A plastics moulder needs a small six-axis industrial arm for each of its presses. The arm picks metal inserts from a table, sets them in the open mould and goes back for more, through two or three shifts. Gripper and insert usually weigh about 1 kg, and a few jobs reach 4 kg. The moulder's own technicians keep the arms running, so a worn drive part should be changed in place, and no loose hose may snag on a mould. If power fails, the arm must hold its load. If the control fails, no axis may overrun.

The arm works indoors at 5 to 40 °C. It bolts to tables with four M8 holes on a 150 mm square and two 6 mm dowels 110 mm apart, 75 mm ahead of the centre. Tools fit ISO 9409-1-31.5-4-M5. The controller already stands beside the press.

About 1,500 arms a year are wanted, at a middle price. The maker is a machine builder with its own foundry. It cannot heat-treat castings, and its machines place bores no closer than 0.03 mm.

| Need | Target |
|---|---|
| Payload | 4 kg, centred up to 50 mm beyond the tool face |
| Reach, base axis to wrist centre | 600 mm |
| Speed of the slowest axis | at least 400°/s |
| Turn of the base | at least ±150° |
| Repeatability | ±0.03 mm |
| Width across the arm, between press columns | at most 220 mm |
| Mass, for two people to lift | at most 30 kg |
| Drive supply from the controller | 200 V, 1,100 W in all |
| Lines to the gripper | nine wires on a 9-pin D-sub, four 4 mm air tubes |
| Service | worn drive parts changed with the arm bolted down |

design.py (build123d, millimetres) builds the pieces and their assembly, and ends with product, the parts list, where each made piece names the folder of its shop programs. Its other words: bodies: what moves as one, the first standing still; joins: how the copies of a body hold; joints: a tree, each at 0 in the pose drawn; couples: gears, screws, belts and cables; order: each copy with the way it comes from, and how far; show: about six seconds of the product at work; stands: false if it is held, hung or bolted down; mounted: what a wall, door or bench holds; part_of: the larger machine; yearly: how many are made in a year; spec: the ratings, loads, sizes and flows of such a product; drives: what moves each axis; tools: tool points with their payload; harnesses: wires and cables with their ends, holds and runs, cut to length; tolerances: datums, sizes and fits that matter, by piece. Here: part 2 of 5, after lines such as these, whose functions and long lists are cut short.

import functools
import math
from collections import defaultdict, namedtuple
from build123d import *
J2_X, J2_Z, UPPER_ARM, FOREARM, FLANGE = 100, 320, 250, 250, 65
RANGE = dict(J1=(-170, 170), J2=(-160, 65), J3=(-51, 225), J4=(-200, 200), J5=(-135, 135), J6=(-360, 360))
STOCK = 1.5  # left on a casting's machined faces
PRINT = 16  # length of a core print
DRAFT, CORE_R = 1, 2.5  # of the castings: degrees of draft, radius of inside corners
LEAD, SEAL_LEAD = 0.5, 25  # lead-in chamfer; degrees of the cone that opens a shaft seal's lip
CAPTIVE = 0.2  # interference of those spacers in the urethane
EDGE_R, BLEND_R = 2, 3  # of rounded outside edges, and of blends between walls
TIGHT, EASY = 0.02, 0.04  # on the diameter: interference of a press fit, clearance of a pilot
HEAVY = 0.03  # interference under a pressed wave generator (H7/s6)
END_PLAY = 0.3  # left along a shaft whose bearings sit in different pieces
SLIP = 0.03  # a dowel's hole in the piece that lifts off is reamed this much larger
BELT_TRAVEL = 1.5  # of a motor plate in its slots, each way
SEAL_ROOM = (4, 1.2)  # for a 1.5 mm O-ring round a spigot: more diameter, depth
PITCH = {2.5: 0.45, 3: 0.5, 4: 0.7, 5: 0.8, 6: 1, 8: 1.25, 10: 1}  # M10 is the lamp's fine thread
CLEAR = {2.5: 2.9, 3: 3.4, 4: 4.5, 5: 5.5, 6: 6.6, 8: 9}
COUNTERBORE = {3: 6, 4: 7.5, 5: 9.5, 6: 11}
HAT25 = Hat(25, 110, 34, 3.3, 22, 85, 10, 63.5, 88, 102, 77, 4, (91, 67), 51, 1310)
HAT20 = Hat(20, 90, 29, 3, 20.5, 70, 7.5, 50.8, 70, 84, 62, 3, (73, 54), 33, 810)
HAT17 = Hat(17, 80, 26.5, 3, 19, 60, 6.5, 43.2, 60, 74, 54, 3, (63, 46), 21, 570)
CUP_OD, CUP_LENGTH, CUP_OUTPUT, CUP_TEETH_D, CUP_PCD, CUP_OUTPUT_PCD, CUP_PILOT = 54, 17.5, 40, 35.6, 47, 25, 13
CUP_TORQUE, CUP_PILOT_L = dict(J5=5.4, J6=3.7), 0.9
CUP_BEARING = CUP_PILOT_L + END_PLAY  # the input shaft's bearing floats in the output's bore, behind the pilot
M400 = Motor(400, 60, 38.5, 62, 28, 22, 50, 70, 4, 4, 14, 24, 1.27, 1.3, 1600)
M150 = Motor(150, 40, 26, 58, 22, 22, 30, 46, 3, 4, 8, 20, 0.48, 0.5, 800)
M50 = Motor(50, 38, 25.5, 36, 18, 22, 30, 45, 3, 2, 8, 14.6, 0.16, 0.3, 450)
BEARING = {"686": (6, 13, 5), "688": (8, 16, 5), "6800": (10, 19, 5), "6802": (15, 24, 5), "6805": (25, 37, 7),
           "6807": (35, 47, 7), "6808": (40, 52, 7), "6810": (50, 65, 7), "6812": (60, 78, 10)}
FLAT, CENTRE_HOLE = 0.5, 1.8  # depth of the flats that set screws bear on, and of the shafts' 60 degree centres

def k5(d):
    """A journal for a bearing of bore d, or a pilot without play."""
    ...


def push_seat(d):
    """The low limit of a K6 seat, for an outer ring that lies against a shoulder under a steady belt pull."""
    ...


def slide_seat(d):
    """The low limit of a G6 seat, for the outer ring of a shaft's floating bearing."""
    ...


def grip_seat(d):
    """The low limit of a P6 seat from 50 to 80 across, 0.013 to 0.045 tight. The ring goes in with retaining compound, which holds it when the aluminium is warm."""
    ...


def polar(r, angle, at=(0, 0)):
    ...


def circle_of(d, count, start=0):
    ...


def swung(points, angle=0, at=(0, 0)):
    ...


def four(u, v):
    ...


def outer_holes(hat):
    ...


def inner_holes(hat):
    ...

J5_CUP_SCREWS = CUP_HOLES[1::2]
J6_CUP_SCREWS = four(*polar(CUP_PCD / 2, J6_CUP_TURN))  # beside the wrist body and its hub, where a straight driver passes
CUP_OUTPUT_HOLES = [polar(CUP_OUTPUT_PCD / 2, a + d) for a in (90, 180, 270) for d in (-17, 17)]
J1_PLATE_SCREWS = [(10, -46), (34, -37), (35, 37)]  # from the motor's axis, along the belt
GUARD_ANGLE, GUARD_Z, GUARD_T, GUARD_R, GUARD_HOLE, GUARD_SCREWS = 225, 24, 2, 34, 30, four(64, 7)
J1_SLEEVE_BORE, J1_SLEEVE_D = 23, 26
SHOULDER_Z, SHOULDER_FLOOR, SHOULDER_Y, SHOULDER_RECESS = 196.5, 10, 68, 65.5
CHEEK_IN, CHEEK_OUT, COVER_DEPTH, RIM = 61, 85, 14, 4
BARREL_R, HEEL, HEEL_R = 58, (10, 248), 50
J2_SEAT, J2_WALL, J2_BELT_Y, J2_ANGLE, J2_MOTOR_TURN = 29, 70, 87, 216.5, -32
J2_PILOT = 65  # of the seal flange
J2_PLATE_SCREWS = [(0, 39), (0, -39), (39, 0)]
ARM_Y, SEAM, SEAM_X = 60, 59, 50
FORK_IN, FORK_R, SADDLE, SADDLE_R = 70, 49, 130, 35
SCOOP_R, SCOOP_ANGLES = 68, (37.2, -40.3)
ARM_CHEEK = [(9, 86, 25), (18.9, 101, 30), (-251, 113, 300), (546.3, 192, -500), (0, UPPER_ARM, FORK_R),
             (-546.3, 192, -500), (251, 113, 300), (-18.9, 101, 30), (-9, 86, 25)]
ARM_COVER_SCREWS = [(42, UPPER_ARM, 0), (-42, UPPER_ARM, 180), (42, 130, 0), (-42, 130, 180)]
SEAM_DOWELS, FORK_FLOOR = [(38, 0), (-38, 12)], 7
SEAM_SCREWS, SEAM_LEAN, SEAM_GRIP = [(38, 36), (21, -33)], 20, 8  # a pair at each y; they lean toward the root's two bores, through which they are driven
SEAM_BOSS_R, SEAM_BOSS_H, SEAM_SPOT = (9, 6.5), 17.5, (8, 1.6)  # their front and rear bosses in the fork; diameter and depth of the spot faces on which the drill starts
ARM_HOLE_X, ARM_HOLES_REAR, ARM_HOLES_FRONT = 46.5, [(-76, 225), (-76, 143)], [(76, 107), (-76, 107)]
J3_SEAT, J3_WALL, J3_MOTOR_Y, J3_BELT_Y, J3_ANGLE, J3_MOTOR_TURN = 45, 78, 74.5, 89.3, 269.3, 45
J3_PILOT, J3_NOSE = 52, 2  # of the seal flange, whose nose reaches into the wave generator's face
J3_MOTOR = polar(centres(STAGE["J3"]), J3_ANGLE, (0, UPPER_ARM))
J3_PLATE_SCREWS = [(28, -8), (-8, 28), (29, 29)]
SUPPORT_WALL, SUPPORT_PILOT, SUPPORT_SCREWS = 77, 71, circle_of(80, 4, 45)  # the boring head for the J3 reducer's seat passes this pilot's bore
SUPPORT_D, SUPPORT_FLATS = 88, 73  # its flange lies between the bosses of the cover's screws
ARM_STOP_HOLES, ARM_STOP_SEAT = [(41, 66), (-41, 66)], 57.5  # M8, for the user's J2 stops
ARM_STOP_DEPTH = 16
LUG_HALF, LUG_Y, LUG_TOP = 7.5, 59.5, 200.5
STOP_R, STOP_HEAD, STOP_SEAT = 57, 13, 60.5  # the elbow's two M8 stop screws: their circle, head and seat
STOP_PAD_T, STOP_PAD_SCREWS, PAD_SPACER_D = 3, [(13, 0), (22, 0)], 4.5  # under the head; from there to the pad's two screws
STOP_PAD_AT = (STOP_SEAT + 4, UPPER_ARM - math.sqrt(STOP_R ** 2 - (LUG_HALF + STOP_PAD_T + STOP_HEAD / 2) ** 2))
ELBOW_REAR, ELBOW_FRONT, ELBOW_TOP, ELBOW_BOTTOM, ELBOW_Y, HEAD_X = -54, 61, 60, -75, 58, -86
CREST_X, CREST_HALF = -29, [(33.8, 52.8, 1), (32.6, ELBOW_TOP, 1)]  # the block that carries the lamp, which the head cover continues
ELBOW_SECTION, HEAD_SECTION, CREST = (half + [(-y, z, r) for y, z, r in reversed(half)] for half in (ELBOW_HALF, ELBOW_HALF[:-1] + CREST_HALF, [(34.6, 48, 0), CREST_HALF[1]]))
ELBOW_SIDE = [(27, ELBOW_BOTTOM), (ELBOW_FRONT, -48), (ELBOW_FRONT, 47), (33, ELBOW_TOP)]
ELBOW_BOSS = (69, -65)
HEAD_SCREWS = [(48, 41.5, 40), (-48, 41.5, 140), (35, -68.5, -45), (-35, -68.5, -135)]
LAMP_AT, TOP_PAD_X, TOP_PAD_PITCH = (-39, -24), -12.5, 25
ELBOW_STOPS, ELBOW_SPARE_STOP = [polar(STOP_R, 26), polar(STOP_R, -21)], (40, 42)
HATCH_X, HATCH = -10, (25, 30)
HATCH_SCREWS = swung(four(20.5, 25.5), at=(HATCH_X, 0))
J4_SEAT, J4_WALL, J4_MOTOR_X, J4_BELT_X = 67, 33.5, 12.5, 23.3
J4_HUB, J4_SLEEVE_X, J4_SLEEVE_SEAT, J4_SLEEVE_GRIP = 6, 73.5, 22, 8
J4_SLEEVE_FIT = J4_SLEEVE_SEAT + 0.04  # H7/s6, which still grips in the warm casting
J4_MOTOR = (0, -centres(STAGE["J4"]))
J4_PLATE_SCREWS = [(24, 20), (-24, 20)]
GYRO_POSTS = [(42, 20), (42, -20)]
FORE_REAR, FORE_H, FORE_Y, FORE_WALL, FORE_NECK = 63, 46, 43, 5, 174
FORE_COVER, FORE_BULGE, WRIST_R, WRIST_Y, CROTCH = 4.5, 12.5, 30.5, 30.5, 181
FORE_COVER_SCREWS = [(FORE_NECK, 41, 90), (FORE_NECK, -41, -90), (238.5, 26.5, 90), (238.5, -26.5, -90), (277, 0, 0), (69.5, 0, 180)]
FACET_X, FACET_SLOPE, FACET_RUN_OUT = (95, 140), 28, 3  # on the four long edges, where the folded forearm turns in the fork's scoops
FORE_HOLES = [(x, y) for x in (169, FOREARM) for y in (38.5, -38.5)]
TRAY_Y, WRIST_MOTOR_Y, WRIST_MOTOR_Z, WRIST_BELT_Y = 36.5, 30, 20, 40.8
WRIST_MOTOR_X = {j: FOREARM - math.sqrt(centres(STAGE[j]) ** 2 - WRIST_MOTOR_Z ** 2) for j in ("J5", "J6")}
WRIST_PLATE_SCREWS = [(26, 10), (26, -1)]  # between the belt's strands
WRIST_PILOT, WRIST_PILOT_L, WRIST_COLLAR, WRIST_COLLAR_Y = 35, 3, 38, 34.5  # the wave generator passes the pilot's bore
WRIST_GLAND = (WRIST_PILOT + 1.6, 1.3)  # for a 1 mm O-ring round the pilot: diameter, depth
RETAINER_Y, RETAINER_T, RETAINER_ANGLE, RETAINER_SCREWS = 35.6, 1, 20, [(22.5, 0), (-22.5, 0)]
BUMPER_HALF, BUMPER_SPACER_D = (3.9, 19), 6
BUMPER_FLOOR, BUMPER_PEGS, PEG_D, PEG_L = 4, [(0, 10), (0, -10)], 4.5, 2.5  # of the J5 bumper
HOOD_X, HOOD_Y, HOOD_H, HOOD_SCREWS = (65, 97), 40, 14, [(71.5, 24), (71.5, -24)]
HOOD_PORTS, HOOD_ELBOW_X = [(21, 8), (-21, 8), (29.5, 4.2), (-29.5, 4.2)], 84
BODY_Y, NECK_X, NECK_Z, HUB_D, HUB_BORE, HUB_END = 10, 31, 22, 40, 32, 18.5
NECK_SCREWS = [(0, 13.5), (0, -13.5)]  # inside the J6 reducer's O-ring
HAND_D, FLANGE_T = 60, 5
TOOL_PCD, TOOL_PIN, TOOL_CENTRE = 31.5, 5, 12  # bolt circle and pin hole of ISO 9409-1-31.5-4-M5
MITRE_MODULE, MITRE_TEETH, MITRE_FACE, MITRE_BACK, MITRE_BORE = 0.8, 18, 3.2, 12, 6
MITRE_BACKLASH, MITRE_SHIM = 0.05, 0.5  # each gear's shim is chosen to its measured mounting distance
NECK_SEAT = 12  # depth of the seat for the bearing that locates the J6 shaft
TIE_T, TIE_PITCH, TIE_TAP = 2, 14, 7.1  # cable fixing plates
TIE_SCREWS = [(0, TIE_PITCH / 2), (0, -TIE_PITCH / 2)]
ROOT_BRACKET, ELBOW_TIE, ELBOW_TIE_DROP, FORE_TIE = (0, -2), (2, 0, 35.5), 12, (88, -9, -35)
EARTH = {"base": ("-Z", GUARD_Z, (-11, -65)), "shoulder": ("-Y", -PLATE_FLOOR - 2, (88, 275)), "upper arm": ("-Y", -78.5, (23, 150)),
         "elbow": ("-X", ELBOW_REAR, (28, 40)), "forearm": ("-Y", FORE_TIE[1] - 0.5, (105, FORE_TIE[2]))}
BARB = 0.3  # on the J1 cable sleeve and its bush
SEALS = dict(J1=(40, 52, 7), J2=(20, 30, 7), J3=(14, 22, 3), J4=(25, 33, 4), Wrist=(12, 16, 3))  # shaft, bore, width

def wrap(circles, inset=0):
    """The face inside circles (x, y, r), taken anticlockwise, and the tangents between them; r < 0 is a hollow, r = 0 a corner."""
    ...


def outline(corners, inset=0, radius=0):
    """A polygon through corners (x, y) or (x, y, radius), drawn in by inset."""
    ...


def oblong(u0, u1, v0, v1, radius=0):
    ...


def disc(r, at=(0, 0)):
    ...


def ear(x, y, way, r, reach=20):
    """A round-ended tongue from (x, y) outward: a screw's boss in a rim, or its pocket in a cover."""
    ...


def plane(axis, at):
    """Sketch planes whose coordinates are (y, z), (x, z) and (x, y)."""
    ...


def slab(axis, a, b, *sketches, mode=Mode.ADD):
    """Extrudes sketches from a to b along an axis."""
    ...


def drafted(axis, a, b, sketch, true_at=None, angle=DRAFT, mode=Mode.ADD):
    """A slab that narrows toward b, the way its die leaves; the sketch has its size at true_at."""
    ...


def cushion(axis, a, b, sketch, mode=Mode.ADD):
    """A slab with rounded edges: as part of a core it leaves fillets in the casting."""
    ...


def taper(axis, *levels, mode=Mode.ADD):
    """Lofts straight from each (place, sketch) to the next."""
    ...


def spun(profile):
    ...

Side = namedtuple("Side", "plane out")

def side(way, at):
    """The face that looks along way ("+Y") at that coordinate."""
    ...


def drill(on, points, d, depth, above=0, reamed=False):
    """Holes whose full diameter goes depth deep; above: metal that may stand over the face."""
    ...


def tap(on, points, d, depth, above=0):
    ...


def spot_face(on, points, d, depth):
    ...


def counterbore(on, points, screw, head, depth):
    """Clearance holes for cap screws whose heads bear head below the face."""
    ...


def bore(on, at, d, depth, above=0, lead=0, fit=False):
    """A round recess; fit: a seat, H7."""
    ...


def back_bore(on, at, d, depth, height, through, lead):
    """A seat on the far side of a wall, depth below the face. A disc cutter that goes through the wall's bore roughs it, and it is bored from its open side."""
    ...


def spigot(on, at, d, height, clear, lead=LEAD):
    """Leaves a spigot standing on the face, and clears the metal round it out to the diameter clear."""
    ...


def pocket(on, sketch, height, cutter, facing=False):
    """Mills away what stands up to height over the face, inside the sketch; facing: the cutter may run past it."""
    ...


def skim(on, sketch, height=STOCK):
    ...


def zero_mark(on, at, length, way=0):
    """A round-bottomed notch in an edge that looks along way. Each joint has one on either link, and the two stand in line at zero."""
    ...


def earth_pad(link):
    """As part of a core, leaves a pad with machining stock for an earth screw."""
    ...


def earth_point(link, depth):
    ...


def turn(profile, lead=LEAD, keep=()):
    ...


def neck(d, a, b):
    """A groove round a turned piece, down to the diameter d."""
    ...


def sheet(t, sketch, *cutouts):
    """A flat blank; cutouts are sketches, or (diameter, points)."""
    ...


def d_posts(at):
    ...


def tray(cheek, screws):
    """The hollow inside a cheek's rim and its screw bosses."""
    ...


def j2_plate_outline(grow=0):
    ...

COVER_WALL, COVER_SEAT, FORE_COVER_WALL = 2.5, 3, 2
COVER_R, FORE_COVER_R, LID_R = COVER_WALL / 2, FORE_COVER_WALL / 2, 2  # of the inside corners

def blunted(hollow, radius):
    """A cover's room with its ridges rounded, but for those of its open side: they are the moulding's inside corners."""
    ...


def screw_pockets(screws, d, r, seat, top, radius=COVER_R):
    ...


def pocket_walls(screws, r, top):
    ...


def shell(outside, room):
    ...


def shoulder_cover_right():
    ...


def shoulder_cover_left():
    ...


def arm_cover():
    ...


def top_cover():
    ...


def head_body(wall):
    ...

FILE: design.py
def head_cover():
    with BuildPart() as outside:
        add(head_body(0))
        screw_pockets(HEAD_SCREWS, 4, 5.5, COVER_SEAT, 34)
    with BuildPart() as room:
        add(head_body(COVER_WALL))
        pocket_walls(HEAD_SCREWS, 7.3, 34)
    return outside.part, blunted(room.part, COVER_R)


def forearm_side(inset=0):
    half = [(FORE_REAR + 8, 8 - FORE_H, 8), (FORE_NECK - 3.5, 14 - FORE_H, 14), (240, -180.9, -150)]
    return wrap([*half, (FOREARM, 0, 31), *[(x, -z, r) for x, z, r in reversed(half)]], inset)


def forearm_facets(wall=0):
    """What the facets take off the two long edges of the forearm's right side."""
    def corner(lift):
        return outline(swung([(-8, lift - wall), (20, lift - wall), (20, 10), (-8, 10)], -FACET_SLOPE, (HOOD_Y, FORE_H)))

    with BuildPart() as wedge:
        taper("X", (FORE_REAR - 5, corner(0)), (FACET_X[0], corner(0)), (FACET_X[1], corner(FACET_RUN_OUT)))
    return [wedge.part.mirror(Plane.XZ), wedge.part.rotate(Axis.X, 180)]


def forearm_cover():
    def pan(wall):
        levels = [(0, 1.8), (FORE_COVER - wall, 2.6)] if wall else [(0, 0), (3, 0.3), (FORE_COVER, 1.8)]
        taper("Z", *[(z, forearm_side(inset)) for z, inset in levels])

    def panel(wall):
        low, high = FORE_COVER - wall, FORE_BULGE - wall
        taper("Z", (low - 1, outline([(FORE_REAR + 1, -FORE_H + 1), (181, -FORE_H + 1), (181, FORE_H - 1), (FORE_REAR + 1, FORE_H - 1)], 0.8 * wall, 7)),
              (high, outline([(70, -32), (166, -32), (166, 32), (70, 32)], 0.4 * wall, 3)))

    outer_facets, inner_facets = ([plane("Y", -FORE_Y).to_local_coords(wedge) for wedge in forearm_facets(wall)] for wall in (0, 1.8))
    with BuildPart() as outside:
        pan(0)
        panel(0)
        fillet(outside.edges().group_by(Axis.Z)[-1], BLEND_R)
        add(outer_facets, mode=Mode.SUBTRACT)
        screw_pockets(FORE_COVER_SCREWS, 3, 4, 2, 14, FORE_COVER_R)
    with BuildPart() as room:
        for shape in (pan, panel):
            with BuildPart(mode=Mode.PRIVATE) as hollow:
                shape(FORE_COVER_WALL)
                pocket_walls(FORE_COVER_SCREWS, 5.4, 14)
            add(blunted(hollow.part, FORE_COVER_R))
        add(inner_facets, mode=Mode.SUBTRACT)
    return outside.part, room.part


def make_shoulder_cover_right():
    return shell(*shoulder_cover_right())


def make_shoulder_cover_left():
    return shell(*shoulder_cover_left())


def make_arm_cover():
    return shell(*arm_cover())


def make_top_cover():
    return shell(*top_cover())


def make_head_cover():
    return shell(*head_cover())


def make_forearm_cover():
    return shell(*forearm_cover())


# ================================================================== upper arm
J3_AT = (0, UPPER_ARM)
ROOT_WINDOW = oblong(-12.5, 12.5, -51, ROOT_BRACKET[1] - 6, 6)


def seam_plane(y):
    """Square to the pair of screws that crosses the seam at y; z points to their heads."""
    down, out = polar(1, math.copysign(SEAM_LEAN, y))
    return Plane((0, y, SEAM), (1, 0, 0), (0, out, -down))


@functools.cache
def arm_root_skin():
    with BuildPart() as skin:
        slab("Y", -ARM_Y, ARM_Y, wrap([(0, 0, BARREL_R), (SEAM_X - 0.2, SEAM + STOCK, 0), (0.2 - SEAM_X, SEAM + STOCK, 0)]))
        fillet([e for e in skin.edges() if abs(e.center().Y) > 1 and e.center().Z < SEAM], EDGE_R)
    return skin.part


@functools.cache
def arm_root_room():
    with BuildPart() as room:
        cushion("Y", -47, J2_SEAT - 12, wrap([(0, 0, 52), (37, 37, 10), (-37, 37, 10)]))
        slab("Y", -40, -ARM_Y - PRINT, disc(35))
        slab("Z", 43, SEAM + PRINT, ROOT_WINDOW)
        slab("Y", J2_SEAT + STOCK, ARM_Y + PRINT, disc(HAT25.od / 2 - 2))
    return room.part


def make_arm_root():
    top, left, right = side("+Z", SEAM), side("+Y", ARM_Y), side("-Y", -ARM_Y)
    with BuildPart() as root:
        add(arm_root_skin())
        add(arm_root_room(), mode=Mode.SUBTRACT)
        skim(top, outline(four(SEAM_X + 1, ARM_Y + 1)))
        for x, y in SEAM_SCREWS:
            seam, pair = seam_plane(y), [(x, 0), (-x, 0)]
            spot_face(Side(seam.offset(SEAM_GRIP + 36), seam.z_dir), pair, COUNTERBORE[6], 36)
            drill(Side(seam, -seam.z_dir), pair, CLEAR[6], SEAM_GRIP + 1, above=1.5)
        drill(top, SEAM_DOWELS, 5, 8, reamed=True)
        tap(top, swung(TIE_SCREWS, 90, ROOT_BRACKET), 4, TIE_TAP)
        bore(left, (0, 0), HAT25.od, ARM_Y - J2_SEAT, lead=LEAD, fit=True)
        bore(side("+Y", J2_SEAT), (0, 0), slide_seat(24), 6 + END_PLAY, lead=0.3, fit=True)
        bore(side("+Y", J2_SEAT - 6 - END_PLAY), (0, 0), 21, 1 - END_PLAY)
        tap(side("+Y", J2_SEAT), outer_holes(HAT25), 4, 9.2)
        bore(right, (0, 0), grip_seat(78), 10.5, lead=LEAD, fit=True)
        zero_mark(side("-Y", 6 - ARM_Y), (BARREL_R, 0), 6)
    return root.part


def fork_gap(grow=0):
    """Cuts the saddle between the cheeks, and the two scoops that the folded forearm lies in."""
    gap = outline([(-FORK_IN, SADDLE, SADDLE_R), (FORK_IN, SADDLE, SADDLE_R), (FORK_IN, 330), (-FORK_IN, 330)], -grow)
    for end in (70, -70):
        drafted("X", 0, end, gap, angle=-DRAFT, mode=Mode.SUBTRACT)
    for angle in SCOOP_ANGLES:
        x, z = polar(1, angle - 90)
        extrude(Plane((0, 0, UPPER_ARM), x_dir=(-z * x, 0, x * x), z_dir=(x, 0, z)) * disc(SCOOP_R + grow), amount=230, dir=(x, 0, z), mode=Mode.SUBTRACT)


def j3_plate_outline(grow=0):
    return wrap([(28, -8, 7), (29, 29, 7), (-8, 28, 7), (-16, 16, 4.5), (-15, -15, 5.5), (16, -16, 4.5)], -grow)


def on_j3_motor(sketch):
    return Pos(*J3_MOTOR) * Rot(0, 0, J3_MOTOR_TURN) * sketch


def support_seat():
    seat = (disc(SUPPORT_D / 2 + 0.7) & outline(four(SUPPORT_FLATS / 2 + 1, SUPPORT_D))).face()
    return seat.fillet_2d(4.5, seat.vertices())


@functools.cache
def arm_fork_skin():
    flank = ARM_Y - 0.9  # drafted from the die's parting, so that the foot passes between the shoulder's cheeks
    half = [(SEAM_X, flank, EDGE_R), (0, ARM_Y, 0), (-SEAM_X, flank, EDGE_R)]
    with BuildPart() as skin:
        slab("Y", -CHEEK_OUT - STOCK, CHEEK_OUT + STOCK, wrap(ARM_CHEEK))
        drafted("Z", SEAM - STOCK, 104, outline([*half, *[(-x, -y, r) for x, y, r in half]]), SEAM, 2 * DRAFT)
        fork_gap()
        for end in (LUG_HALF, -LUG_HALF):
            drafted("X", 0, end, oblong(LUG_Y, FORK_IN + 1, 141, LUG_TOP), true_at=end)
        for at in ARM_HOLES_REAR:  # flats for the tie mounts
            drafted("X", -ARM_HOLE_X, -FORK_R - 2, Pos(*at) * oblong(-5.5, 9, -9, 9, 2), angle=-10, mode=Mode.SUBTRACT)
    return skin.part


@functools.cache
def arm_fork_room():
    hollow = tray(ARM_CHEEK, ARM_COVER_SCREWS)
    with BuildPart() as room:
        slab("Y", -CHEEK_OUT - PRINT, CHEEK_OUT + PRINT, hollow)
        slab("Z", SEAM + FORK_FLOOR, 112, outline(four(44, 53), radius=6))
        slab("Z", SEAM, SEAM + FORK_FLOOR, outline(four(50, 53)), mode=Mode.SUBTRACT)
        fork_gap(4.5)
        slab("Z", SEAM - PRINT, SEAM + FORK_FLOOR + 1, oblong(-27, 27, -52, 52, 6))
        for x, y in SEAM_SCREWS:  # the front bosses keep their width out to the wall, through which risers feed them; the rear ones are slim, on a rib
            middle, tip = (y - math.copysign(lean, y) for lean in (2.5, 5))
            slab("Z", SEAM - STOCK, SEAM + SEAM_BOSS_H, wrap([(x + 2, middle, SEAM_BOSS_R[0]), (x + 30, middle, SEAM_BOSS_R[0])]), wrap([(-x, y, SEAM_BOSS_R[1]), (-x, tip, SEAM_BOSS_R[1])]),
                 oblong(-SEAM_X, -x, middle - FORK_FLOOR / 2, middle + FORK_FLOOR / 2), mode=Mode.SUBTRACT)
        slab("Y", ARM_STOP_SEAT - ARM_STOP_DEPTH - 6, ARM_Y, *[disc(7.5, at) for at in ARM_STOP_HOLES], mode=Mode.SUBTRACT)
        slab("Y", FORK_IN, J3_WALL + STOCK, disc(47, J3_AT), mode=Mode.SUBTRACT)
        slab("Y", -FORK_IN, -SUPPORT_WALL - STOCK, disc(47, J3_AT), mode=Mode.SUBTRACT)
        slab("Y", J3_MOTOR_Y - 7, J3_MOTOR_Y + STOCK, oblong(-50, 50, 55, 170) - on_j3_motor(outline(four(22.5, 22.5), radius=8)), mode=Mode.SUBTRACT)
        slab("Y", -ARM_Y, EARTH["upper arm"][1] + 1, disc(6, EARTH["upper arm"][2]), mode=Mode.SUBTRACT)
        earth_pad("upper arm")
        for x, holes in ((-35, ARM_HOLES_REAR), (37, ARM_HOLES_FRONT)):
            slab("X", x, 1.5 * x, *[oblong(y - 5, y + 5, z - 5, z + 5, 2) for y, z in holes], mode=Mode.SUBTRACT)
        slab("Y", FORK_IN, CHEEK_OUT, disc(24, J3_AT))
        slab("Y", -FORK_IN, -CHEEK_OUT, disc(SUPPORT_PILOT / 2 - 2, J3_AT))
    return room.part


def make_arm_fork():
    foot, wall, seat, far = side("-Z", SEAM), side("+Y", J3_WALL), side("+Y", J3_MOTOR_Y), side("-Y", -SUPPORT_WALL)
    with BuildPart() as fork:
        add(arm_fork_skin())
        add(arm_fork_room(), mode=Mode.SUBTRACT)
        for way, y in (("+Y", CHEEK_OUT), ("-Y", -CHEEK_OUT)):
            skim(side(way, y), wrap(ARM_CHEEK, -1))
            tap(side(way, y), ARM_COVER_SCREWS, 4, 8)
        bore(wall, J3_AT, 71, 0, above=STOCK)
        bore(wall, J3_AT, J3_PILOT + SEAL_ROOM[0], SEAL_ROOM[1])
        bore(side("+Y", J3_WALL - SEAL_ROOM[1]), J3_AT, J3_PILOT, 8.7, lead=0.3, fit=True)
        drill(wall, swung(inner_holes(HAT20), at=J3_AT), CLEAR[3], 9)
        pocket(seat, on_j3_motor(j3_plate_outline(BELT_TRAVEL + 0.5)), CHEEK_OUT - J3_MOTOR_Y, 10)
        tap(seat, swung(J3_PLATE_SCREWS, J3_MOTOR_TURN, J3_MOTOR), 4, 8.5)
        spot_face(side("+Y", ARM_Y), ARM_STOP_HOLES, STOP_HEAD + 2, ARM_Y - ARM_STOP_SEAT)
        tap(side("+Y", ARM_STOP_SEAT), ARM_STOP_HOLES, 8, ARM_STOP_DEPTH)
        pocket(far, Pos(*J3_AT) * support_seat(), CHEEK_OUT - SUPPORT_WALL, 8)
        bore(far, J3_AT, SUPPORT_PILOT, 7.5, lead=LEAD, fit=True)
        back_bore(wall, J3_AT, HAT20.spline_od, J3_WALL - J3_SEAT - HAT20.length, J3_SEAT + HAT20.length - FORK_IN, J3_PILOT, lead=LEAD)
        zero_mark(side("-Y", -FORK_IN), (FORK_R, UPPER_ARM), CHEEK_OUT - FORK_IN)  # right across the cheek's edge, in one set-up with the bores
        tap(far, swung(SUPPORT_SCREWS, at=J3_AT), 4, 8.5)
        earth_point("upper arm", 7.5)
        skim(foot, outline(four(SEAM_X + 1, ARM_Y + 1)))
        for x, y in SEAM_SCREWS:
            seam, pair, (across, deep) = seam_plane(y), [(x, 0), (-x, 0)], SEAM_SPOT
            spot_face(Side(seam.offset(deep), seam.z_dir), pair, across, 2 * deep)
            tap(Side(seam.offset(-deep), seam.z_dir), pair, 6, 13.5 - deep)
        tap(side("+X", LUG_HALF), swung(STOP_PAD_SCREWS, -90, STOP_PAD_AT), 3, 2 * LUG_HALF + 1)
        drill(foot, SEAM_DOWELS, 5 + SLIP, FORK_FLOOR, reamed=True)
        tap(side("-X", -ARM_HOLE_X), ARM_HOLES_REAR, 4, 7)
        tap(side("+X", 48.5), ARM_HOLES_FRONT, 4, 7, above=2)
    return fork.part


def seal_flange(hat, spigot_d, wall, t, seal, bearing, nose=0):
    """Closes a reducer's grease room and carries its input shaft; z = 0 lies on the wall, and the reducer's screws hold it.
    Its pilot has no play, since it centres the wave generator."""
    (_, seal_od, seal_w), (_, od, width) = seal, BEARING[bearing]
    low = 0.5 - wall
    top, mouth = low + seal_w + width + 1, low - nose
    with BuildPart() as flange:
        turn([(k5(spigot_d), low), (k5(spigot_d), 0), (hat.spline_od, 0), (hat.spline_od, t), (od + 10, t), (od + 10, top), (od - 2.5, top), (od - 2.5, top - 1),
              (push_seat(od), top - 1), (push_seat(od), mouth + seal_w), (seal_od, mouth + seal_w), (seal_od, mouth), *[(seal_od + 4, mouth), (seal_od + 4, low)] * bool(nose)], 0.3)
        drill(side("+Z", t), inner_holes(hat), CLEAR[hat.screw], t)
    return flange.part


def make_j2_seal_flange():
    return seal_flange(HAT25, J2_PILOT, J2_WALL - J2_SEAT - HAT25.length, 3, SEALS["J2"], "6802")


def make_j3_seal_flange():
    return seal_flange(HAT20, J3_PILOT, J3_WALL - J3_SEAT - HAT20.length, 2.5, SEALS["J3"], "6800", J3_NOSE)


def make_j3_support():
    shoulder, tip = END_PLAY - SUPPORT_WALL - ELBOW_BOSS[1], -SUPPORT_WALL - ELBOW_BOSS[1] - 7
    with BuildPart() as support:
        turn([(42, tip), (50 - EASY, tip), (50 - EASY, shoulder), (56, shoulder), (56, -6), (SUPPORT_PILOT - EASY, -6), (SUPPORT_PILOT - EASY, 0), (SUPPORT_D, 0), (SUPPORT_D, 2.5),
              (62, 2.5), (48, -3), (42, -9)])
        for way in (1, -1):
            pocket(side("+Z", -0.2), oblong(way * SUPPORT_FLATS / 2, way * (SUPPORT_FLATS / 2 + 12), -32, 32, 5.5), 2.7, 10)
        drill(side("+Z", 2.5), SUPPORT_SCREWS, CLEAR[4], 2.5)
    return support.part


# ================================================================== elbow
def elbow_side(inset=0, rear=ELBOW_REAR - STOCK):
    low, front_low, front_high, high = ELBOW_SIDE
    return outline([(rear - inset, -102), (2 * low[0] - front_low[0], -102), front_low, front_high, (2 * high[0] - front_high[0], 73), (rear - inset, 73)], inset)


@functools.cache
def elbow_skin():
    with BuildPart() as skin:
        slab("X", ELBOW_REAR - STOCK, ELBOW_FRONT, outline(ELBOW_SECTION))
        slab("Y", -70, 70, elbow_side(), mode=Mode.INTERSECT)
        slab("X", ELBOW_REAR - STOCK, CREST_X, outline(CREST))
        for end in ELBOW_BOSS:
            drafted("Y", math.copysign(40, end), end + math.copysign(STOCK, end), Rot(0, 0, -90) * disc(FORK_R - 0.5), true_at=end)
        drafted("Y", 40, ELBOW_Y, disc(7.5, ELBOW_SPARE_STOP), true_at=ELBOW_Y)
        for at in ELBOW_STOPS:
            drafted("Y", 52, STOP_SEAT + STOCK, disc(7.2, at), true_at=STOP_SEAT)
        for pad in (Pos(TOP_PAD_X, 0) * outline(four(18, 18), radius=5), disc(7.2, LAMP_AT)):
            drafted("Z", 55, ELBOW_TOP + 1 + STOCK, pad, ELBOW_TOP + 1, 3 * DRAFT)
    return skin.part


@functools.cache
def elbow_room():
    with BuildPart() as room:
        slab("X", ELBOW_REAR - PRINT, ELBOW_FRONT, outline([(y, max(z, ELBOW_BOTTOM + 1.5), max(r, 6.5)) for y, z, r in ELBOW_SECTION], 4.5))
        slab("Y", -70, 70, elbow_side(4.5, ELBOW_REAR - PRINT), mode=Mode.INTERSECT)
        slab("X", J4_WALL - STOCK, ELBOW_FRONT, wrap([(0, 0, 46), (62, -30, 0), (62, 62, 0), (-30, 62, 0)]), mode=Mode.SUBTRACT)
        slab("Y", 38.5, 60, disc(48), mode=Mode.SUBTRACT)
        slab("Y", 35, 40, disc(13), mode=Mode.SUBTRACT)
        slab("X", ELBOW_REAR - PRINT, ELBOW_REAR + 13, *[ear(*s, 5) for s in HEAD_SCREWS], *[ear(*p, 0, 4) for p in GYRO_POSTS], ear(*EARTH["elbow"][2], 60, 5), mode=Mode.SUBTRACT)
        slab("X", J4_MOTOR_X + 3 - STOCK, J4_WALL, *[ear(y, z, math.degrees(math.atan2(-1, y / 12)), 5.5, 30) for y, z in swung(J4_PLATE_SCREWS, at=J4_MOTOR)], mode=Mode.SUBTRACT)
        slab("X", J4_WALL - 5, J4_WALL, disc(22), mode=Mode.SUBTRACT)
        slab("Z", 50, 60, Pos(TOP_PAD_X, 0) * outline(four(18, 18), radius=5), mode=Mode.SUBTRACT)
        slab("X", ELBOW_TIE[0], ELBOW_TIE[0] + 7, Pos(*ELBOW_TIE[1:]) * oblong(-12, 12, -4.5, 20, 3), mode=Mode.SUBTRACT)
        slab("Y", -45, ELBOW_BOSS[1] - PRINT, disc(29))
        slab("Z", ELBOW_BOTTOM - PRINT, ELBOW_BOTTOM + 8, Pos(HATCH_X, 0) * outline(four(19, 19), radius=6))
        slab("X", 25, 50, disc(15))
        slab("X", 45.5, ELBOW_FRONT + PRINT, disc(39))
        slab("Y", J3_SEAT + STOCK, ELBOW_BOSS[0] + PRINT, disc(HAT20.od / 2 - 2))
    return room.part

def make_elbow():
    rear, left, right = side("-X", ELBOW_REAR), side("+Y", ELBOW_BOSS[0]), side("-Y", ELBOW_BOSS[1])
    spline, top, hatch = side("+X", J4_SEAT - HAT17.length), side("+Z", ELBOW_TOP + 1), side("-Z", ELBOW_BOTTOM + 1)
    with BuildPart() as elbow:
        add(elbow_skin())
        add(elbow_room(), mode=Mode.SUBTRACT)
        skim(rear, outline(HEAD_SECTION, -1))
        tap(rear, HEAD_SCREWS + [EARTH["elbow"][2]], 4, 8)
        tap(rear, GYRO_POSTS, 3, 7)
        tap(side("-X", ELBOW_TIE[0]), swung(TIE_SCREWS, 90, ELBOW_TIE[1:]), 4, 8.5)
        for at in swung(J4_PLATE_SCREWS, at=J4_MOTOR):
            bore(side("-X", J4_MOTOR_X + 3), at, 22, 0, above=STOCK)
        tap(side("-X", J4_MOTOR_X + 3), swung(J4_PLATE_SCREWS, at=J4_MOTOR), 4, 8)
        skim(left, disc(FORK_R))
        bore(left, (0, 0), HAT20.od, ELBOW_BOSS[0] - J3_SEAT, lead=LEAD, fit=True)
        bore(side("+Y", J3_SEAT), (0, 0), slide_seat(19), 6 + END_PLAY, lead=0.3, fit=True)
        bore(side("+Y", J3_SEAT - 6 - END_PLAY), (0, 0), 16, 1 - END_PLAY)
        tap(side("+Y", J3_SEAT), outer_holes(HAT20), 3, 10.5)
        spot_face(side("+Y", STOP_SEAT + STOCK), ELBOW_STOPS, 15, STOCK)
        tap(side("+Y", STOP_SEAT), ELBOW_STOPS, 8, 18)
        tap(side("+Y", ELBOW_Y), [ELBOW_SPARE_STOP], 8, 13.5)
        skim(right, disc(FORK_R))
        bore(right, (0, 0), grip_seat(65), 7.5, lead=LEAD, fit=True)
        zero_mark(side("-Y", ELBOW_BOSS[1] + 6), (FORK_R - 0.5, 0), 6)
        zero_mark(side("+X", ELBOW_FRONT - 6), (0, ELBOW_SIDE[2][1]), 6, 90)
        bore(side("+X", ELBOW_FRONT), (0, 0), HAT17.od + 2, 17, lead=LEAD)
        bore(side("+X", ELBOW_FRONT - 17), (0, 0), HAT17.spline_od, 3.5, lead=LEAD, fit=True)
        bore(spline, (0, 0), slide_seat(37), 8, lead=0.3, fit=True)
        bore(side("+X", J4_WALL - 1), (0, 0), SEALS["J4"][1], 5, fit=True)
        drill(spline, inner_holes(HAT17), CLEAR[3], 9)
        spot_face(side("-X", J4_WALL - STOCK), inner_holes(HAT17), 8, STOCK)
        skim(top, oblong(-48, 7, -33, 19))
        tap(top, swung(four(TOP_PAD_PITCH / 2, TOP_PAD_PITCH / 2), at=(TOP_PAD_X, 0)), 4, 7)
        tap(top, [LAMP_AT], 10, 10)
        pocket(hatch, Pos(HATCH_X, 0) * outline(four(*HATCH), -0.5, 4), 1, 8)
        tap(hatch, HATCH_SCREWS, 3, 6)
    return elbow.part


def make_elbow_bottom_cover():
    with BuildPart() as cover:
        sheet(1.5, outline(four(*HATCH), radius=4), (CLEAR[3], swung(HATCH_SCREWS, at=(-HATCH_X, 0))))
    return cover.part


# ================================================================== forearm
J5_AT = (FOREARM, 0)


@functools.cache
def forearm_skin():
    half = [(CROTCH, 32, 11), (213, 32, 0), (218, WRIST_Y - STOCK, 0), (290, WRIST_Y - STOCK, 0)]
    facets = [wedge.rotate(Axis.X, angle) for wedge in forearm_facets() for angle in (0, 180)]
    with BuildPart() as skin:
        slab("Y", -FORE_Y - STOCK, FORE_Y + STOCK, forearm_side())
        add(facets, mode=Mode.SUBTRACT)
        for way in (1, -1):  # the fork's gap, and scoops for the folded wrist
            drafted("Z", 0, way * 50, outline([(x, -y, r) for x, y, r in half] + half[::-1]), angle=-DRAFT, mode=Mode.SUBTRACT)
            x, z = polar(1, 135 * way)
            extrude(Plane((FOREARM + 62 * x, 0, 62 * z), x_dir=(1, 0, way), z_dir=(x, 0, z)) * disc(31), amount=60, dir=(x, 0, z), mode=Mode.SUBTRACT)
        slab("Y", -36, 36, outline([(HOOD_X[1], FORE_H + 0.1), (HOOD_X[1] + 2, FORE_H - 1.2), (137, FORE_H - 1.2), (140, FORE_H + 0.1)]), mode=Mode.SUBTRACT)
    return skin.part


@functools.cache
def forearm_room():
    hollow = forearm_side(3.5) & oblong(75, 300, -FORE_H + FORE_WALL, FORE_H - FORE_WALL)
    hollow -= [ear(*s, 4) for s in FORE_COVER_SCREWS] + [ear(x, way * z, 90 * way, 4.5) for x, z in ((169, 41), (FOREARM, 26.5)) for way in (1, -1)]
    with BuildPart() as room:
        slab("Y", -FORE_Y, FORE_Y, oblong(75, 157, -FORE_H + FORE_WALL, FORE_H - FORE_WALL, 3))
        cushion("Y", -22, 22, outline([(150, -38), (176, -14), (176, 14), (150, 38)], radius=4))
        for way in (1, -1):
            slab("Y", way * TRAY_Y, way * (FORE_Y + PRINT), hollow)
            slab("Y", way * (WRIST_MOTOR_Y + STOCK), way * FORE_Y, oblong(150, 170, -36, 36, 4))
        slab("Y", FORE_TIE[1], FORE_TIE[1] + 7, Pos(FORE_TIE[0], FORE_TIE[2]) * oblong(-16, 23, -10, 5.5, 3), mode=Mode.SUBTRACT)
        earth_pad("forearm")
        slab("X", J4_SLEEVE_X, J4_SLEEVE_X + J4_SLEEVE_GRIP, disc(J4_SLEEVE_SEAT / 2 + 4.5), mode=Mode.SUBTRACT)
        slab("Z", 35, FORE_H + PRINT, oblong(78, 94, -35, 35, 4))
    return room.part


def retainer_outline(grow=0):
    return wrap([circle for screw in RETAINER_SCREWS for circle in ((*screw, 4), (0, 0, 12))], -grow)


def make_bearing_retainer():
    """Shuts a wrist shaft's bearing and seal housing into the forearm's cheek, against the thrust of the gears."""
    with BuildPart() as retainer:
        sheet(RETAINER_T, retainer_outline(), (16.5, [(0, 0)]), (CLEAR[3], RETAINER_SCREWS))
    return retainer.part


def make_wrist_seal_housing():
    """Carries a wrist shaft's bearing and seal, and centres the wrist through the forearm's cheek, on whose inner face z = 0 lies.
    It draws out with its shaft, which frees the wrist."""
    pilot, seal, collar, top = WRIST_PILOT - SLIP, SEALS["Wrist"][1], WRIST_COLLAR_Y - WRIST_Y, RETAINER_Y - WRIST_Y
    with BuildPart() as housing:
        turn([(seal, -WRIST_PILOT_L), (pilot, -WRIST_PILOT_L), (pilot, collar), (WRIST_COLLAR, collar), (WRIST_COLLAR, top), (push_seat(19), top), (push_seat(19), 0), (seal, 0)], 0.3)
    return housing.part


def make_forearm():
    seat, top = side("-X", J4_SEAT), side("+Z", FORE_H)
    with BuildPart() as forearm:
        add(forearm_skin())
        add(forearm_room(), mode=Mode.SUBTRACT)
        for joint, way, name in (("J5", 1, "+Y"), ("J6", -1, "-Y")):
            rim, floor = side(name, way * FORE_Y), side(name, way * TRAY_Y)
            screws = [(WRIST_MOTOR_X[joint] + u, way * (WRIST_MOTOR_Z - v)) for u, v in WRIST_PLATE_SCREWS]
            skim(rim, forearm_side(-1))
            tap(rim, FORE_COVER_SCREWS, 3, 5)
            pocket(side(name, way * WRIST_MOTOR_Y), Pos(0, way * 17) * oblong(148, 170, -19, 19, 4.5), STOCK, 8)
            tap(side(name, way * WRIST_MOTOR_Y), screws, 4, 9.5)
            recess = side(name, way * RETAINER_Y)
            pocket(recess, Pos(*J5_AT) * Rot(0, 0, -way * RETAINER_ANGLE) * retainer_outline(0.5), TRAY_Y - RETAINER_Y, 8)
            bore(floor, J5_AT, WRIST_COLLAR + 0.5, TRAY_Y - WRIST_COLLAR_Y)
            bore(side(name, way * WRIST_COLLAR_Y), J5_AT, WRIST_PILOT, 6.1, fit=True)
            tap(recess, swung(RETAINER_SCREWS, -way * RETAINER_ANGLE, J5_AT), 3, 8.2)
            counterbore(floor, swung(J5_CUP_SCREWS, at=J5_AT), 3, 3, 8)
        bore(side("-X", FORE_REAR), (0, 0), HAT17.od, J4_SEAT - FORE_REAR, lead=LEAD, fit=True)
        bore(seat, (0, 0), slide_seat(37), 5 + END_PLAY, lead=0.3, fit=True)
        bore(side("-X", J4_SEAT + 5 + END_PLAY), (0, 0), 33, 1.5 - END_PLAY)
        bore(side("-X", J4_SLEEVE_X), (0, 0), J4_SLEEVE_SEAT, J4_SLEEVE_GRIP + 0.5, lead=0.3, fit=True)
        tap(seat, outer_holes(HAT17), 3, 9)
        tap(side("-Y", FORE_TIE[1]), swung(TIE_SCREWS, 90, FORE_TIE[::2]), 4, 8.5)
        earth_point("forearm", 9)
        pocket(side("+Z", -33), oblong(207, 295, -WRIST_Y, WRIST_Y, 10.5), 66, 20)
        tap(top, HOOD_SCREWS, 3, 5)
        tap(top, FORE_HOLES[:2], 4, 5)
        tap(side("+Z", 31), FORE_HOLES[2:], 4, 5)
        tap(side("+X", CROTCH), [(0, 0)], 4, 6.5)
        drill(side("+X", CROTCH), BUMPER_PEGS, PEG_D, FORE_WALL + 1)
    return forearm.part


def user_plate_skin():
    (rear, front), slope = HOOD_X, HOOD_H - 1
    with BuildPart() as skin:
        slab("X", rear, front + STOCK, outline([(HOOD_Y, -STOCK), (HOOD_Y, 1), (HOOD_Y - slope, HOOD_H), (slope - HOOD_Y, HOOD_H), (-HOOD_Y, 1), (-HOOD_Y, -STOCK)]))
        slab("Y", -HOOD_Y, HOOD_Y, outline([(rear, -STOCK), (rear, 1), (rear + slope, HOOD_H), (front + 1, HOOD_H), (front + STOCK, -STOCK)]), mode=Mode.INTERSECT)
    return skin.part


def make_user_plate():
    """The hood on the forearm, and the manifold of the four air lines; z = 0 lies on the forearm."""
    front, under = side("+X", HOOD_X[1]), side("-Z", 0)
    with BuildPart() as hood:
        add(user_plate_skin())
        skim(under, oblong(HOOD_X[0] - 1, HOOD_X[1] + 3, -HOOD_Y - 1, HOOD_Y + 1))
        skim(front, oblong(-HOOD_Y - 1, HOOD_Y + 1, -1, HOOD_H + 1))
        counterbore(side("+Z", HOOD_H), HOOD_SCREWS, 3, HOOD_H - 2, HOOD_H)
        zero_mark(side("+Z", 1.5), (HOOD_X[0] + 3.5, 0), 4, 180)
        pocket(side("+X", 79), oblong(-9.5, 9.5, -5, 12, 3.2), HOOD_X[1] - 79, 6)
        for y, z in HOOD_PORTS:
            drill(under, [(HOOD_ELBOW_X, y)], 2.5, z + 1.3)
        tap(under, [(HOOD_ELBOW_X, y) for y, _ in HOOD_PORTS], 5, 4.5)
        drill(front, HOOD_PORTS, 2.5, HOOD_X[1] - HOOD_ELBOW_X)
        tap(front, HOOD_PORTS, 5, 4.5)
        tap(front, d_posts((0, HOOD_H / 2)), 3, 6)
    return hood.part


def make_j5_bumper():
    """Of 95 Shore A urethane; its flanks are cradles in which the J6 housing lands just past each end of J5's range. Two pegs keep it from turning."""
    with BuildPart() as bumper:
        drafted("Z", 0, 13, outline(four(*BUMPER_HALF), radius=2))
        drafted("Z", 0, 13, disc(7))
        for way in (1, -1):
            z, y = polar(1, way * (RANGE["J5"][1] + 0.7))
            extrude(Plane((0, 0, FOREARM - CROTCH), x_dir=(1, 0, 0), z_dir=(0, y, z)) * disc(HAND_D / 2), amount=80, dir=(0, y, z), mode=Mode.SUBTRACT)
        taper("Z", (BUMPER_FLOOR, disc(4.6)), (13, disc(4.8)), mode=Mode.SUBTRACT)
        slab("Z", 0, BUMPER_FLOOR, disc((BUMPER_SPACER_D - CAPTIVE) / 2), mode=Mode.SUBTRACT)
        for at in BUMPER_PEGS:
            drafted("Z", 0, -PEG_L, disc(PEG_D / 2 - 0.05, at), angle=3 * DRAFT)
    return bumper.part


# ================================================================== wrist
def wrist_outline():
    x = math.sqrt((WRIST_R + 6) ** 2 - (NECK_Z + 6) ** 2) + 0.1
    return wrap([(0, 0, WRIST_R), (x, -NECK_Z - 6, -6), (NECK_X, -NECK_Z, 0), (NECK_X, NECK_Z, 0), (x, NECK_Z + 6, -6)])


def make_wrist_body():
    hub, neck = side("-Y", -HUB_END), side("+X", NECK_X)
    with BuildPart() as body:
        slab("Y", -HUB_END, BODY_Y + CUP_PILOT_L, wrist_outline())
        spigot(side("+Y", BODY_Y), (0, 0), CUP_PILOT - EASY, CUP_PILOT_L, clear=80, lead=0.3)
        spigot(side("-Y", 7 + END_PLAY - HUB_END), (0, 0), HUB_D - EASY, 7 + END_PLAY, clear=80)
        spigot(side("-Y", -BODY_Y), (0, 0), HUB_D + 3, 1.5 - END_PLAY, clear=80, lead=0)
        bore(side("+Y", BODY_Y + CUP_PILOT_L), (0, 0), 10, 0.5)
        zero_mark(side("+Y", BODY_Y - 6), (0, WRIST_R), 6, 90)
        bore(hub, (0, 0), HUB_BORE, 24.5)
        pocket(side("-Y", 8.4), oblong(-5, 13.5, -6, 6, 4.5), 2.4, 8)  # room for the mitre gear
        drill(side("+Y", BODY_Y), CUP_OUTPUT_HOLES, CLEAR[3], 5)
        drill(neck, [(0, 0)], 13, 17)
        bore(neck, (0, 0), 16, NECK_SEAT, lead=0.3, fit=True)
        tap(neck, NECK_SCREWS, 5, 9)
        tap(side("+Z", NECK_Z), [(27, 6), (27, -6)], 4, 10)
        drill(side("+Z", WRIST_R), [(0, 0)], 5 - PITCH[5], 16)  # grease way to the mitre gears
        tap(side("+Z", WRIST_R), [(0, 0)], 5, 8)
    return body.part


BAND = WRIST_Y - BODY_Y - 0.5


def make_j5_gear_housing():
    """The fixed band on the reducer's side; z = 0 lies on the forearm's cheek."""
    gland, deep = WRIST_GLAND
    with BuildPart() as housing:
        turn([(gland, 0), (2 * WRIST_R, 0), (2 * WRIST_R, BAND), (CUP_OD, BAND), (CUP_OD, WRIST_PILOT_L), (WRIST_PILOT, WRIST_PILOT_L), (WRIST_PILOT, deep), (gland, deep)], 0.3)
        drill(side("+Z", WRIST_PILOT_L), J5_CUP_SCREWS, CLEAR[3], WRIST_PILOT_L)
        zero_mark(side("+Z", BAND - 9), (0, WRIST_R), 9, 90)
    return housing.part


def make_j5_bearing_housing():
    (gland, deep), seat, floor = WRIST_GLAND, WRIST_Y - HUB_END, WRIST_PILOT_L + 0.5
    with BuildPart() as housing:
        turn([(gland, 0), (2 * WRIST_R, 0), (2 * WRIST_R, BAND), (grip_seat(52), BAND), (grip_seat(52), seat), (49, seat), (49, seat - 1), (slide_seat(16), seat - 1), (slide_seat(16), floor),
              (WRIST_PILOT, floor), (WRIST_PILOT, deep), (gland, deep)], 0.3)
        tap(side("-Z", 0), J5_CUP_SCREWS, 3, 8)
    return housing.part


def make_j6_housing():
    """z = 0 lies on the wrist body's neck."""
    length = FLANGE - FLANGE_T - 1 - NECK_X
    floor = length - CUP_LENGTH
    with BuildPart() as housing:
        turn([(13, -6.9), (16 - EASY, -6.9), (16 - EASY, 0), (HAND_D - 5, 0), (HAND_D, 2.5), (HAND_D, length), (CUP_OD, length), (CUP_OD, floor), (13, floor)], 0.4)
        counterbore(side("+Z", floor), [(z, y) for y, z in NECK_SCREWS], 5, 6, floor)
        counterbore(side("-Z", 0), [(z, y) for y, z in J6_CUP_SCREWS], 3, 4.5, floor)
        zero_mark(side("+Z", length - 4), (HAND_D / 2, 0), 4)
    return housing.part


def make_tool_flange():
    """z = 0 is the face that the tool bolts to."""
    face, t = side("+Z", 0), FLANGE_T + 1
    with BuildPart() as flange:
        turn([(0, -t - CUP_PILOT_L), (CUP_PILOT - EASY, -t - CUP_PILOT_L), (CUP_PILOT - EASY, -t), (CUP_OUTPUT, -t), (CUP_OUTPUT, -FLANGE_T), (HAND_D, -FLANGE_T), (HAND_D, 0), (0, 0)], 0.4)
        bore(face, (0, 0), TOOL_CENTRE, 2.5, lead=0.3, fit=True)
        counterbore(face, CUP_OUTPUT_HOLES, 3, 3.2, t)
        tap(face, circle_of(TOOL_PCD, 4, 45), 5, t + 2)
        drill(face, [(TOOL_PCD / 2, 0)], TOOL_PIN, t + 1, reamed=True)
        zero_mark(side("+Z", -FLANGE_T), (-HAND_D / 2, 0), FLANGE_T, 180)
        bore(side("-Z", -t - CUP_PILOT_L), (0, 0), 10, 0.5)
    return flange.part


def make_mitre_gear():
    """Straight mitre gear with its apex at the origin, its hub toward +z and a tooth gap on +x."""
    m, r = MITRE_MODULE, MITRE_MODULE * MITRE_TEETH / 2
    cone = r * math.sqrt(2)
    toe = 1 - MITRE_FACE / cone

    def heel(h):  # diameter and height on the back cone, h over the pitch cone
        return 2 * (r + h / math.sqrt(2)), r - h / math.sqrt(2)

    def flank(h):  # involute of the equivalent spur gear
        involute = lambda a: math.tan(a) - a
        pressure = math.radians(20)
        angle = (math.pi * m + MITRE_BACKLASH) / 4 / cone + involute(math.acos(min(cone * math.cos(pressure) / (cone + h), 1))) - involute(pressure)
        d, z = heel((cone + h) * math.cos(angle) - cone)
        return Vector(d / 2, (cone + h) * math.sin(angle), z)

    def gap(k):
        a = [flank(h * m) * k for h in (-1.25, 0, 1.2)]
        b = [Vector(p.X, -p.Y, p.Z) for p in reversed(a)]
        return Wire([Edge.make_three_point_arc(*a), Edge.make_line(a[2], b[0]), Edge.make_three_point_arc(*b), Edge.make_line(b[2], a[0])])

    tip, root = heel(m), heel(-1.4 * m)
    with BuildPart() as gear:
        add(spun([(0, toe * tip[1]), (toe * tip[0], toe * tip[1]), tip, (tip[0], root[1] + 0.5), (11, root[1] + 0.5), (10.8, MITRE_BACK), (0, MITRE_BACK)]))
        with PolarLocations(0, MITRE_TEETH):
            add(Solid.make_loft([gap(0.55), gap(1.25)], ruled=True), mode=Mode.SUBTRACT)
        slab("Z", root[1] + 0.5, MITRE_BACK, disc(MITRE_BORE / 2), mode=Mode.SUBTRACT)  # the ground seat
        slab("Z", 0, root[1] + 0.5, disc(MITRE_BORE / 2 + 0.05) & oblong(-4, MITRE_BORE / 2 - FLAT + 0.05, -4, 4), mode=Mode.SUBTRACT)  # the flat that drives
    return gear.part


# ================================================================== shafts, sleeves and plates
# Each shaft: where it starts, then (diameter, z where that step ends); z as in its reducer.
SHAFTS = dict(J1=(-124, [(34, -65.5), (k5(35), -58.5), (40, 16), (38, 34.5), (k5(35), 41)]),
              J2=(-6, [(k5(15), -1), (19, 13), (22, 16), (20, 41.5), (k5(15), 51.5), (14, 64.5)]),
              J3=(-6, [(k5(10), -1), (11 + HEAVY, 28.5 - J3_NOSE), (14, 32.5), (k5(10), 39.3), (8, 49)]),
              J4=(-4.5, [(k5(25), 2), (28.5, 13), (27, 27.5), (k5(25), 40.2), (24, 47.2 + J4_HUB)]),
              J5=(1, [(k5(6), CUP_BEARING + 5), (8 + HEAVY, 17), (12, 20.5), (k5(10), 27.3), (8, 34.3)]),
              J6=(1, [(k5(6), CUP_BEARING + 5), (8 + HEAVY, 17), (10, 35), (k5(8), 47 - MITRE_SHIM - END_PLAY), (MITRE_BORE + TIGHT, 54.4)]),
              cross=(4.6, [(MITRE_BORE + TIGHT, MITRE_BACK + MITRE_SHIM), (k5(8), 24.5), (10, 26), (12, WRIST_Y), (k5(10), 37.3), (8, 44.3)]))
# Each seal's track begins with a cone from under the free lip: the track's diameter, the cone's small one, and the way along z from which the seal comes.
SEAL_CONES = dict(J1=(40, 37, -1), J2=(20, 17.5, 1), J3=(14, 12, 1), J4=(k5(25), 24, 1), J5=(12, 11, 1), cross=(12, 11, 1))


def shaft_outside(name):
    z, steps = SHAFTS[name]
    return [(d, at) for (d, end), start in zip(steps, [z] + [end for _, end in steps]) for at in (start, end)]


def seal_cone(name):
    """The corner that the cone takes off, and the cone's two ends along +z."""
    track, small, way = SEAL_CONES[name]
    z = way * max(way * at for d, at in shaft_outside(name) if d == track)
    return (track, z), [(track, z - way * round((track - small) / 2 / math.tan(math.radians(SEAL_LEAD)), 1)), (small, z)][::way]


def shaft(name, flats, hollow=0):
    """flats: (diameter, from, to), milled on the +x side."""
    outside = shaft_outside(name)
    (first, start), (_, stop) = outside[0], outside[-1]
    corner, cone = seal_cone(name) if name in SEAL_CONES else (None, [])
    profile = dict.fromkeys(p for at in outside for p in (cone if at == corner else [at]))
    with BuildPart() as piece:
        turn([(hollow, start), *profile, (hollow, stop)], 0.2 if first < 10 else 0.3, keep=cone)
        for end, way in ((start, 1), (stop, -1)) * (not hollow):
            add(spun([(0, end), (2 * CENTRE_HOLE / math.sqrt(3), end), (0, end + way * CENTRE_HOLE)]), mode=Mode.SUBTRACT)
        for d, a, b in flats:
            pocket(side("+X", d / 2 - FLAT), oblong(-10, 10, a, b, 2.2), FLAT, 4)
    return piece.part


def make_j1_shaft():
    return shaft("J1", [(34, -127, -117), (38, 17, 23)], hollow=28)


def make_j2_shaft():
    return shaft("J2", [(20, 17, 23), (14, 54, 62)])


def make_j3_shaft():
    return shaft("J3", [(11, -1.5, 28.5 - J3_NOSE), (8, 41, 47.5)])


def make_j4_shaft():
    return shaft("J4", [(27, 14, 19), (24, 47.5, 55)], hollow=21)


def make_j5_shaft():
    return shaft("J5", [(8, 5, 17), (8, 28, 33.6)])


def make_j6_shaft():
    return shaft("J6", [(8, 5, 17), (6, 49.5, 55)])


def make_cross_shaft():
    return shaft("cross", [(6, 4, 9.5), (8, 38, 43.6)])


def make_j1_cable_sleeve():
    """Keeps the harness off the spinning hollow shaft. z = 0 is the face of its collar, and a barb snaps out over the J1 disc; its foot runs in the bush."""
    length, collar, head, wall = SHOULDER_Z - GUARD_Z - 1.5, 34, 30.08, 3
    with BuildPart() as sleeve:
        turn([(J1_SLEEVE_BORE, -length), (J1_SLEEVE_D, -length), (J1_SLEEVE_D, -1), (collar, -1), (collar, 0), (head + 2 * BARB, 0),
              (head + 2 * BARB, wall + 0.6), (head - 1, wall + 2.5), (head - 3, wall + 2.5), (head - 3, wall - 1), (J1_SLEEVE_BORE, -1)], 0.3)
        neck(head, 0, wall)
    return sleeve.part


def make_j1_sleeve_bush():
    """Snaps into the pulley guard, under which z = 0 lies. It steadies the sleeve's foot, and the harness bends round its bell mouth, which stands still."""
    head, seat = GUARD_HOLE + 0.08, J1_SLEEVE_D + 0.4
    with BuildPart() as bush:
        turn([(J1_SLEEVE_BORE + 6.5, -1), (36, -1), (36, 0), (head + 2 * BARB, 0), (head + 2 * BARB, GUARD_T + 0.6), (head - 0.8, 6.5), (seat, 6.5), (seat, 2.3),
              (J1_SLEEVE_BORE, 2.3), (J1_SLEEVE_BORE, 1.5), (J1_SLEEVE_BORE + 2, -0.2)], 0.3)
        neck(head, 0, GUARD_T)
    return bush.part


def make_j4_cable_sleeve():
    """A steel tube, pressed into the forearm up to its collar at z = 0, that keeps the harness off the spinning hollow shaft."""
    bore_d, od, length, seat = 18.4, 20, 66, J4_SLEEVE_FIT
    with BuildPart() as sleeve:
        turn([(bore_d, -length), (od, -length), (od, -1), (24, -1), (24, 0), (seat, 0), (seat, J4_SLEEVE_GRIP), (od, J4_SLEEVE_GRIP), (bore_d, J4_SLEEVE_GRIP - 3)], 0.3)
    return sleeve.part


def motor_holes(motor):
    return circle_of(motor.pcd, motor.screws, 45)


def motor_plate(motor, t, sketch, screws, way, tapped=()):
    """The slots lie along the belt (way), and let the plate be pulled to its tension."""
    with BuildPart() as plate:
        sheet(t, sketch, (motor.pilot + 0.2, [(0, 0)]), *[wrap([(*polar(BELT_TRAVEL, way, s), 2.25), (*polar(-BELT_TRAVEL, way, s), 2.25)]) for s in screws])
        tap(side("+Z", t), [*motor_holes(motor), *tapped], motor.screw, t + 1.5)
    return plate.part


def make_j1_motor_plate():
    return motor_plate(M400, 4, outline([(-30, -30), (2, -52), (20, -52), (41, -43), (41, -29), (33, -20), (33, 20), (42, 32), (42, 43), (30, 43), (-30, 29.5)], radius=4),
                       J1_PLATE_SCREWS[1:], 0, J1_PLATE_SCREWS[:1])


def make_j2_motor_plate():
    return motor_plate(M400, 4, j2_plate_outline(), J2_PLATE_SCREWS, J2_ANGLE - J2_MOTOR_TURN)


def make_j3_motor_plate():
    return motor_plate(M150, 3, j3_plate_outline(), J3_PLATE_SCREWS, J3_ANGLE - J3_MOTOR_TURN)


def make_j4_motor_plate():
    return motor_plate(M50, 3, outline([(-19.5, -19), (19.5, -19), (30, 14), (30, 27), (-30, 27), (-30, 14)], radius=3), J4_PLATE_SCREWS, 90)


def make_wrist_motor_plate():
    return motor_plate(M50, 3, outline([(-19.5, -19.5), (19.5, -19.5), (20.5, -15), (32, -15, 4.5), (32, 15, 4.5), (20.5, 15), (19.5, 19.5), (-19.5, 19.5)], radius=2), WRIST_PLATE_SCREWS, 0)


def tie_blank(reach):
    """A foot for two screws, and a tongue along +x with a head that keeps the tie on."""
    half = [(-4.5, 11.5), (4.5, 11.5), (4.5, 3.5), (reach - 3, 3.5), (reach - 3, 6), (reach, 6)]
    return outline(half + [(x, -y) for x, y in reversed(half)], radius=1)


TIE_REACH, LONG_TIE_REACH, BRACKET_FOOT, BRACKET_H = 24, 37, 7, 22
ROOT_FOOT, ROOT_TONGUE, ROOT_LEAN = 18, 32, 45


def make_cable_plate():
    with BuildPart() as plate:
        sheet(TIE_T, tie_blank(TIE_REACH), (CLEAR[4], TIE_SCREWS))
    return plate.part


def make_long_cable_plate():
    """Its tongue turns a corner, to lie along the harness."""
    tongue = [(-8, -3.5), (-2.5, -3.5), (-2.5, -10), (-5, -10), (-5, -12.5), (5, -12.5), (5, -10), (2.5, -10), (2.5, 4.5)]
    with BuildPart() as plate:
        sheet(TIE_T, outline([(14, 4.5), (4.5, 11.5), (-4.5, 11.5), (-4.5, -11.5), (4.5, -11.5)] + swung(tongue, at=(LONG_TIE_REACH, 0)), radius=1), (CLEAR[4], TIE_SCREWS))
    return plate.part


def make_elbow_cable_plate():
    """Its bar lies along the J3 axis, and the tie goes through the window above it."""
    with BuildPart() as plate:
        sheet(TIE_T, outline([(-4.5, -11.5), (4.5, -11.5), (ELBOW_TIE_DROP + 2.5, -6), (ELBOW_TIE_DROP + 2.5, 6), (4.5, 11.5), (-4.5, 11.5)], radius=2),
              oblong(ELBOW_TIE_DROP - 6, ELBOW_TIE_DROP - 2.5, -3.5, 3.5, 1), (CLEAR[4], TIE_SCREWS))
    return plate.part


def make_cable_bracket():
    """The same foot, with the tongue bent up."""
    back = BRACKET_FOOT + TIE_T
    with BuildPart() as bracket:
        slab("Y", -12, 12, outline([(-4.5, 0), (back, 0, 2 * TIE_T), (back, BRACKET_H), (BRACKET_FOOT, BRACKET_H), (BRACKET_FOOT, TIE_T, TIE_T), (-4.5, TIE_T)]))
        slab("Z", -1, 4, oblong(-6, 12, -13, 13) - tie_blank(40), *[disc(CLEAR[4] / 2, p) for p in TIE_SCREWS], mode=Mode.SUBTRACT)
        slab("X", 6, 10, oblong(-13, 13, 4, 30) - Pos(0, BRACKET_H - 40) * Rot(0, 0, 90) * tie_blank(40), mode=Mode.SUBTRACT)
    return bracket.part
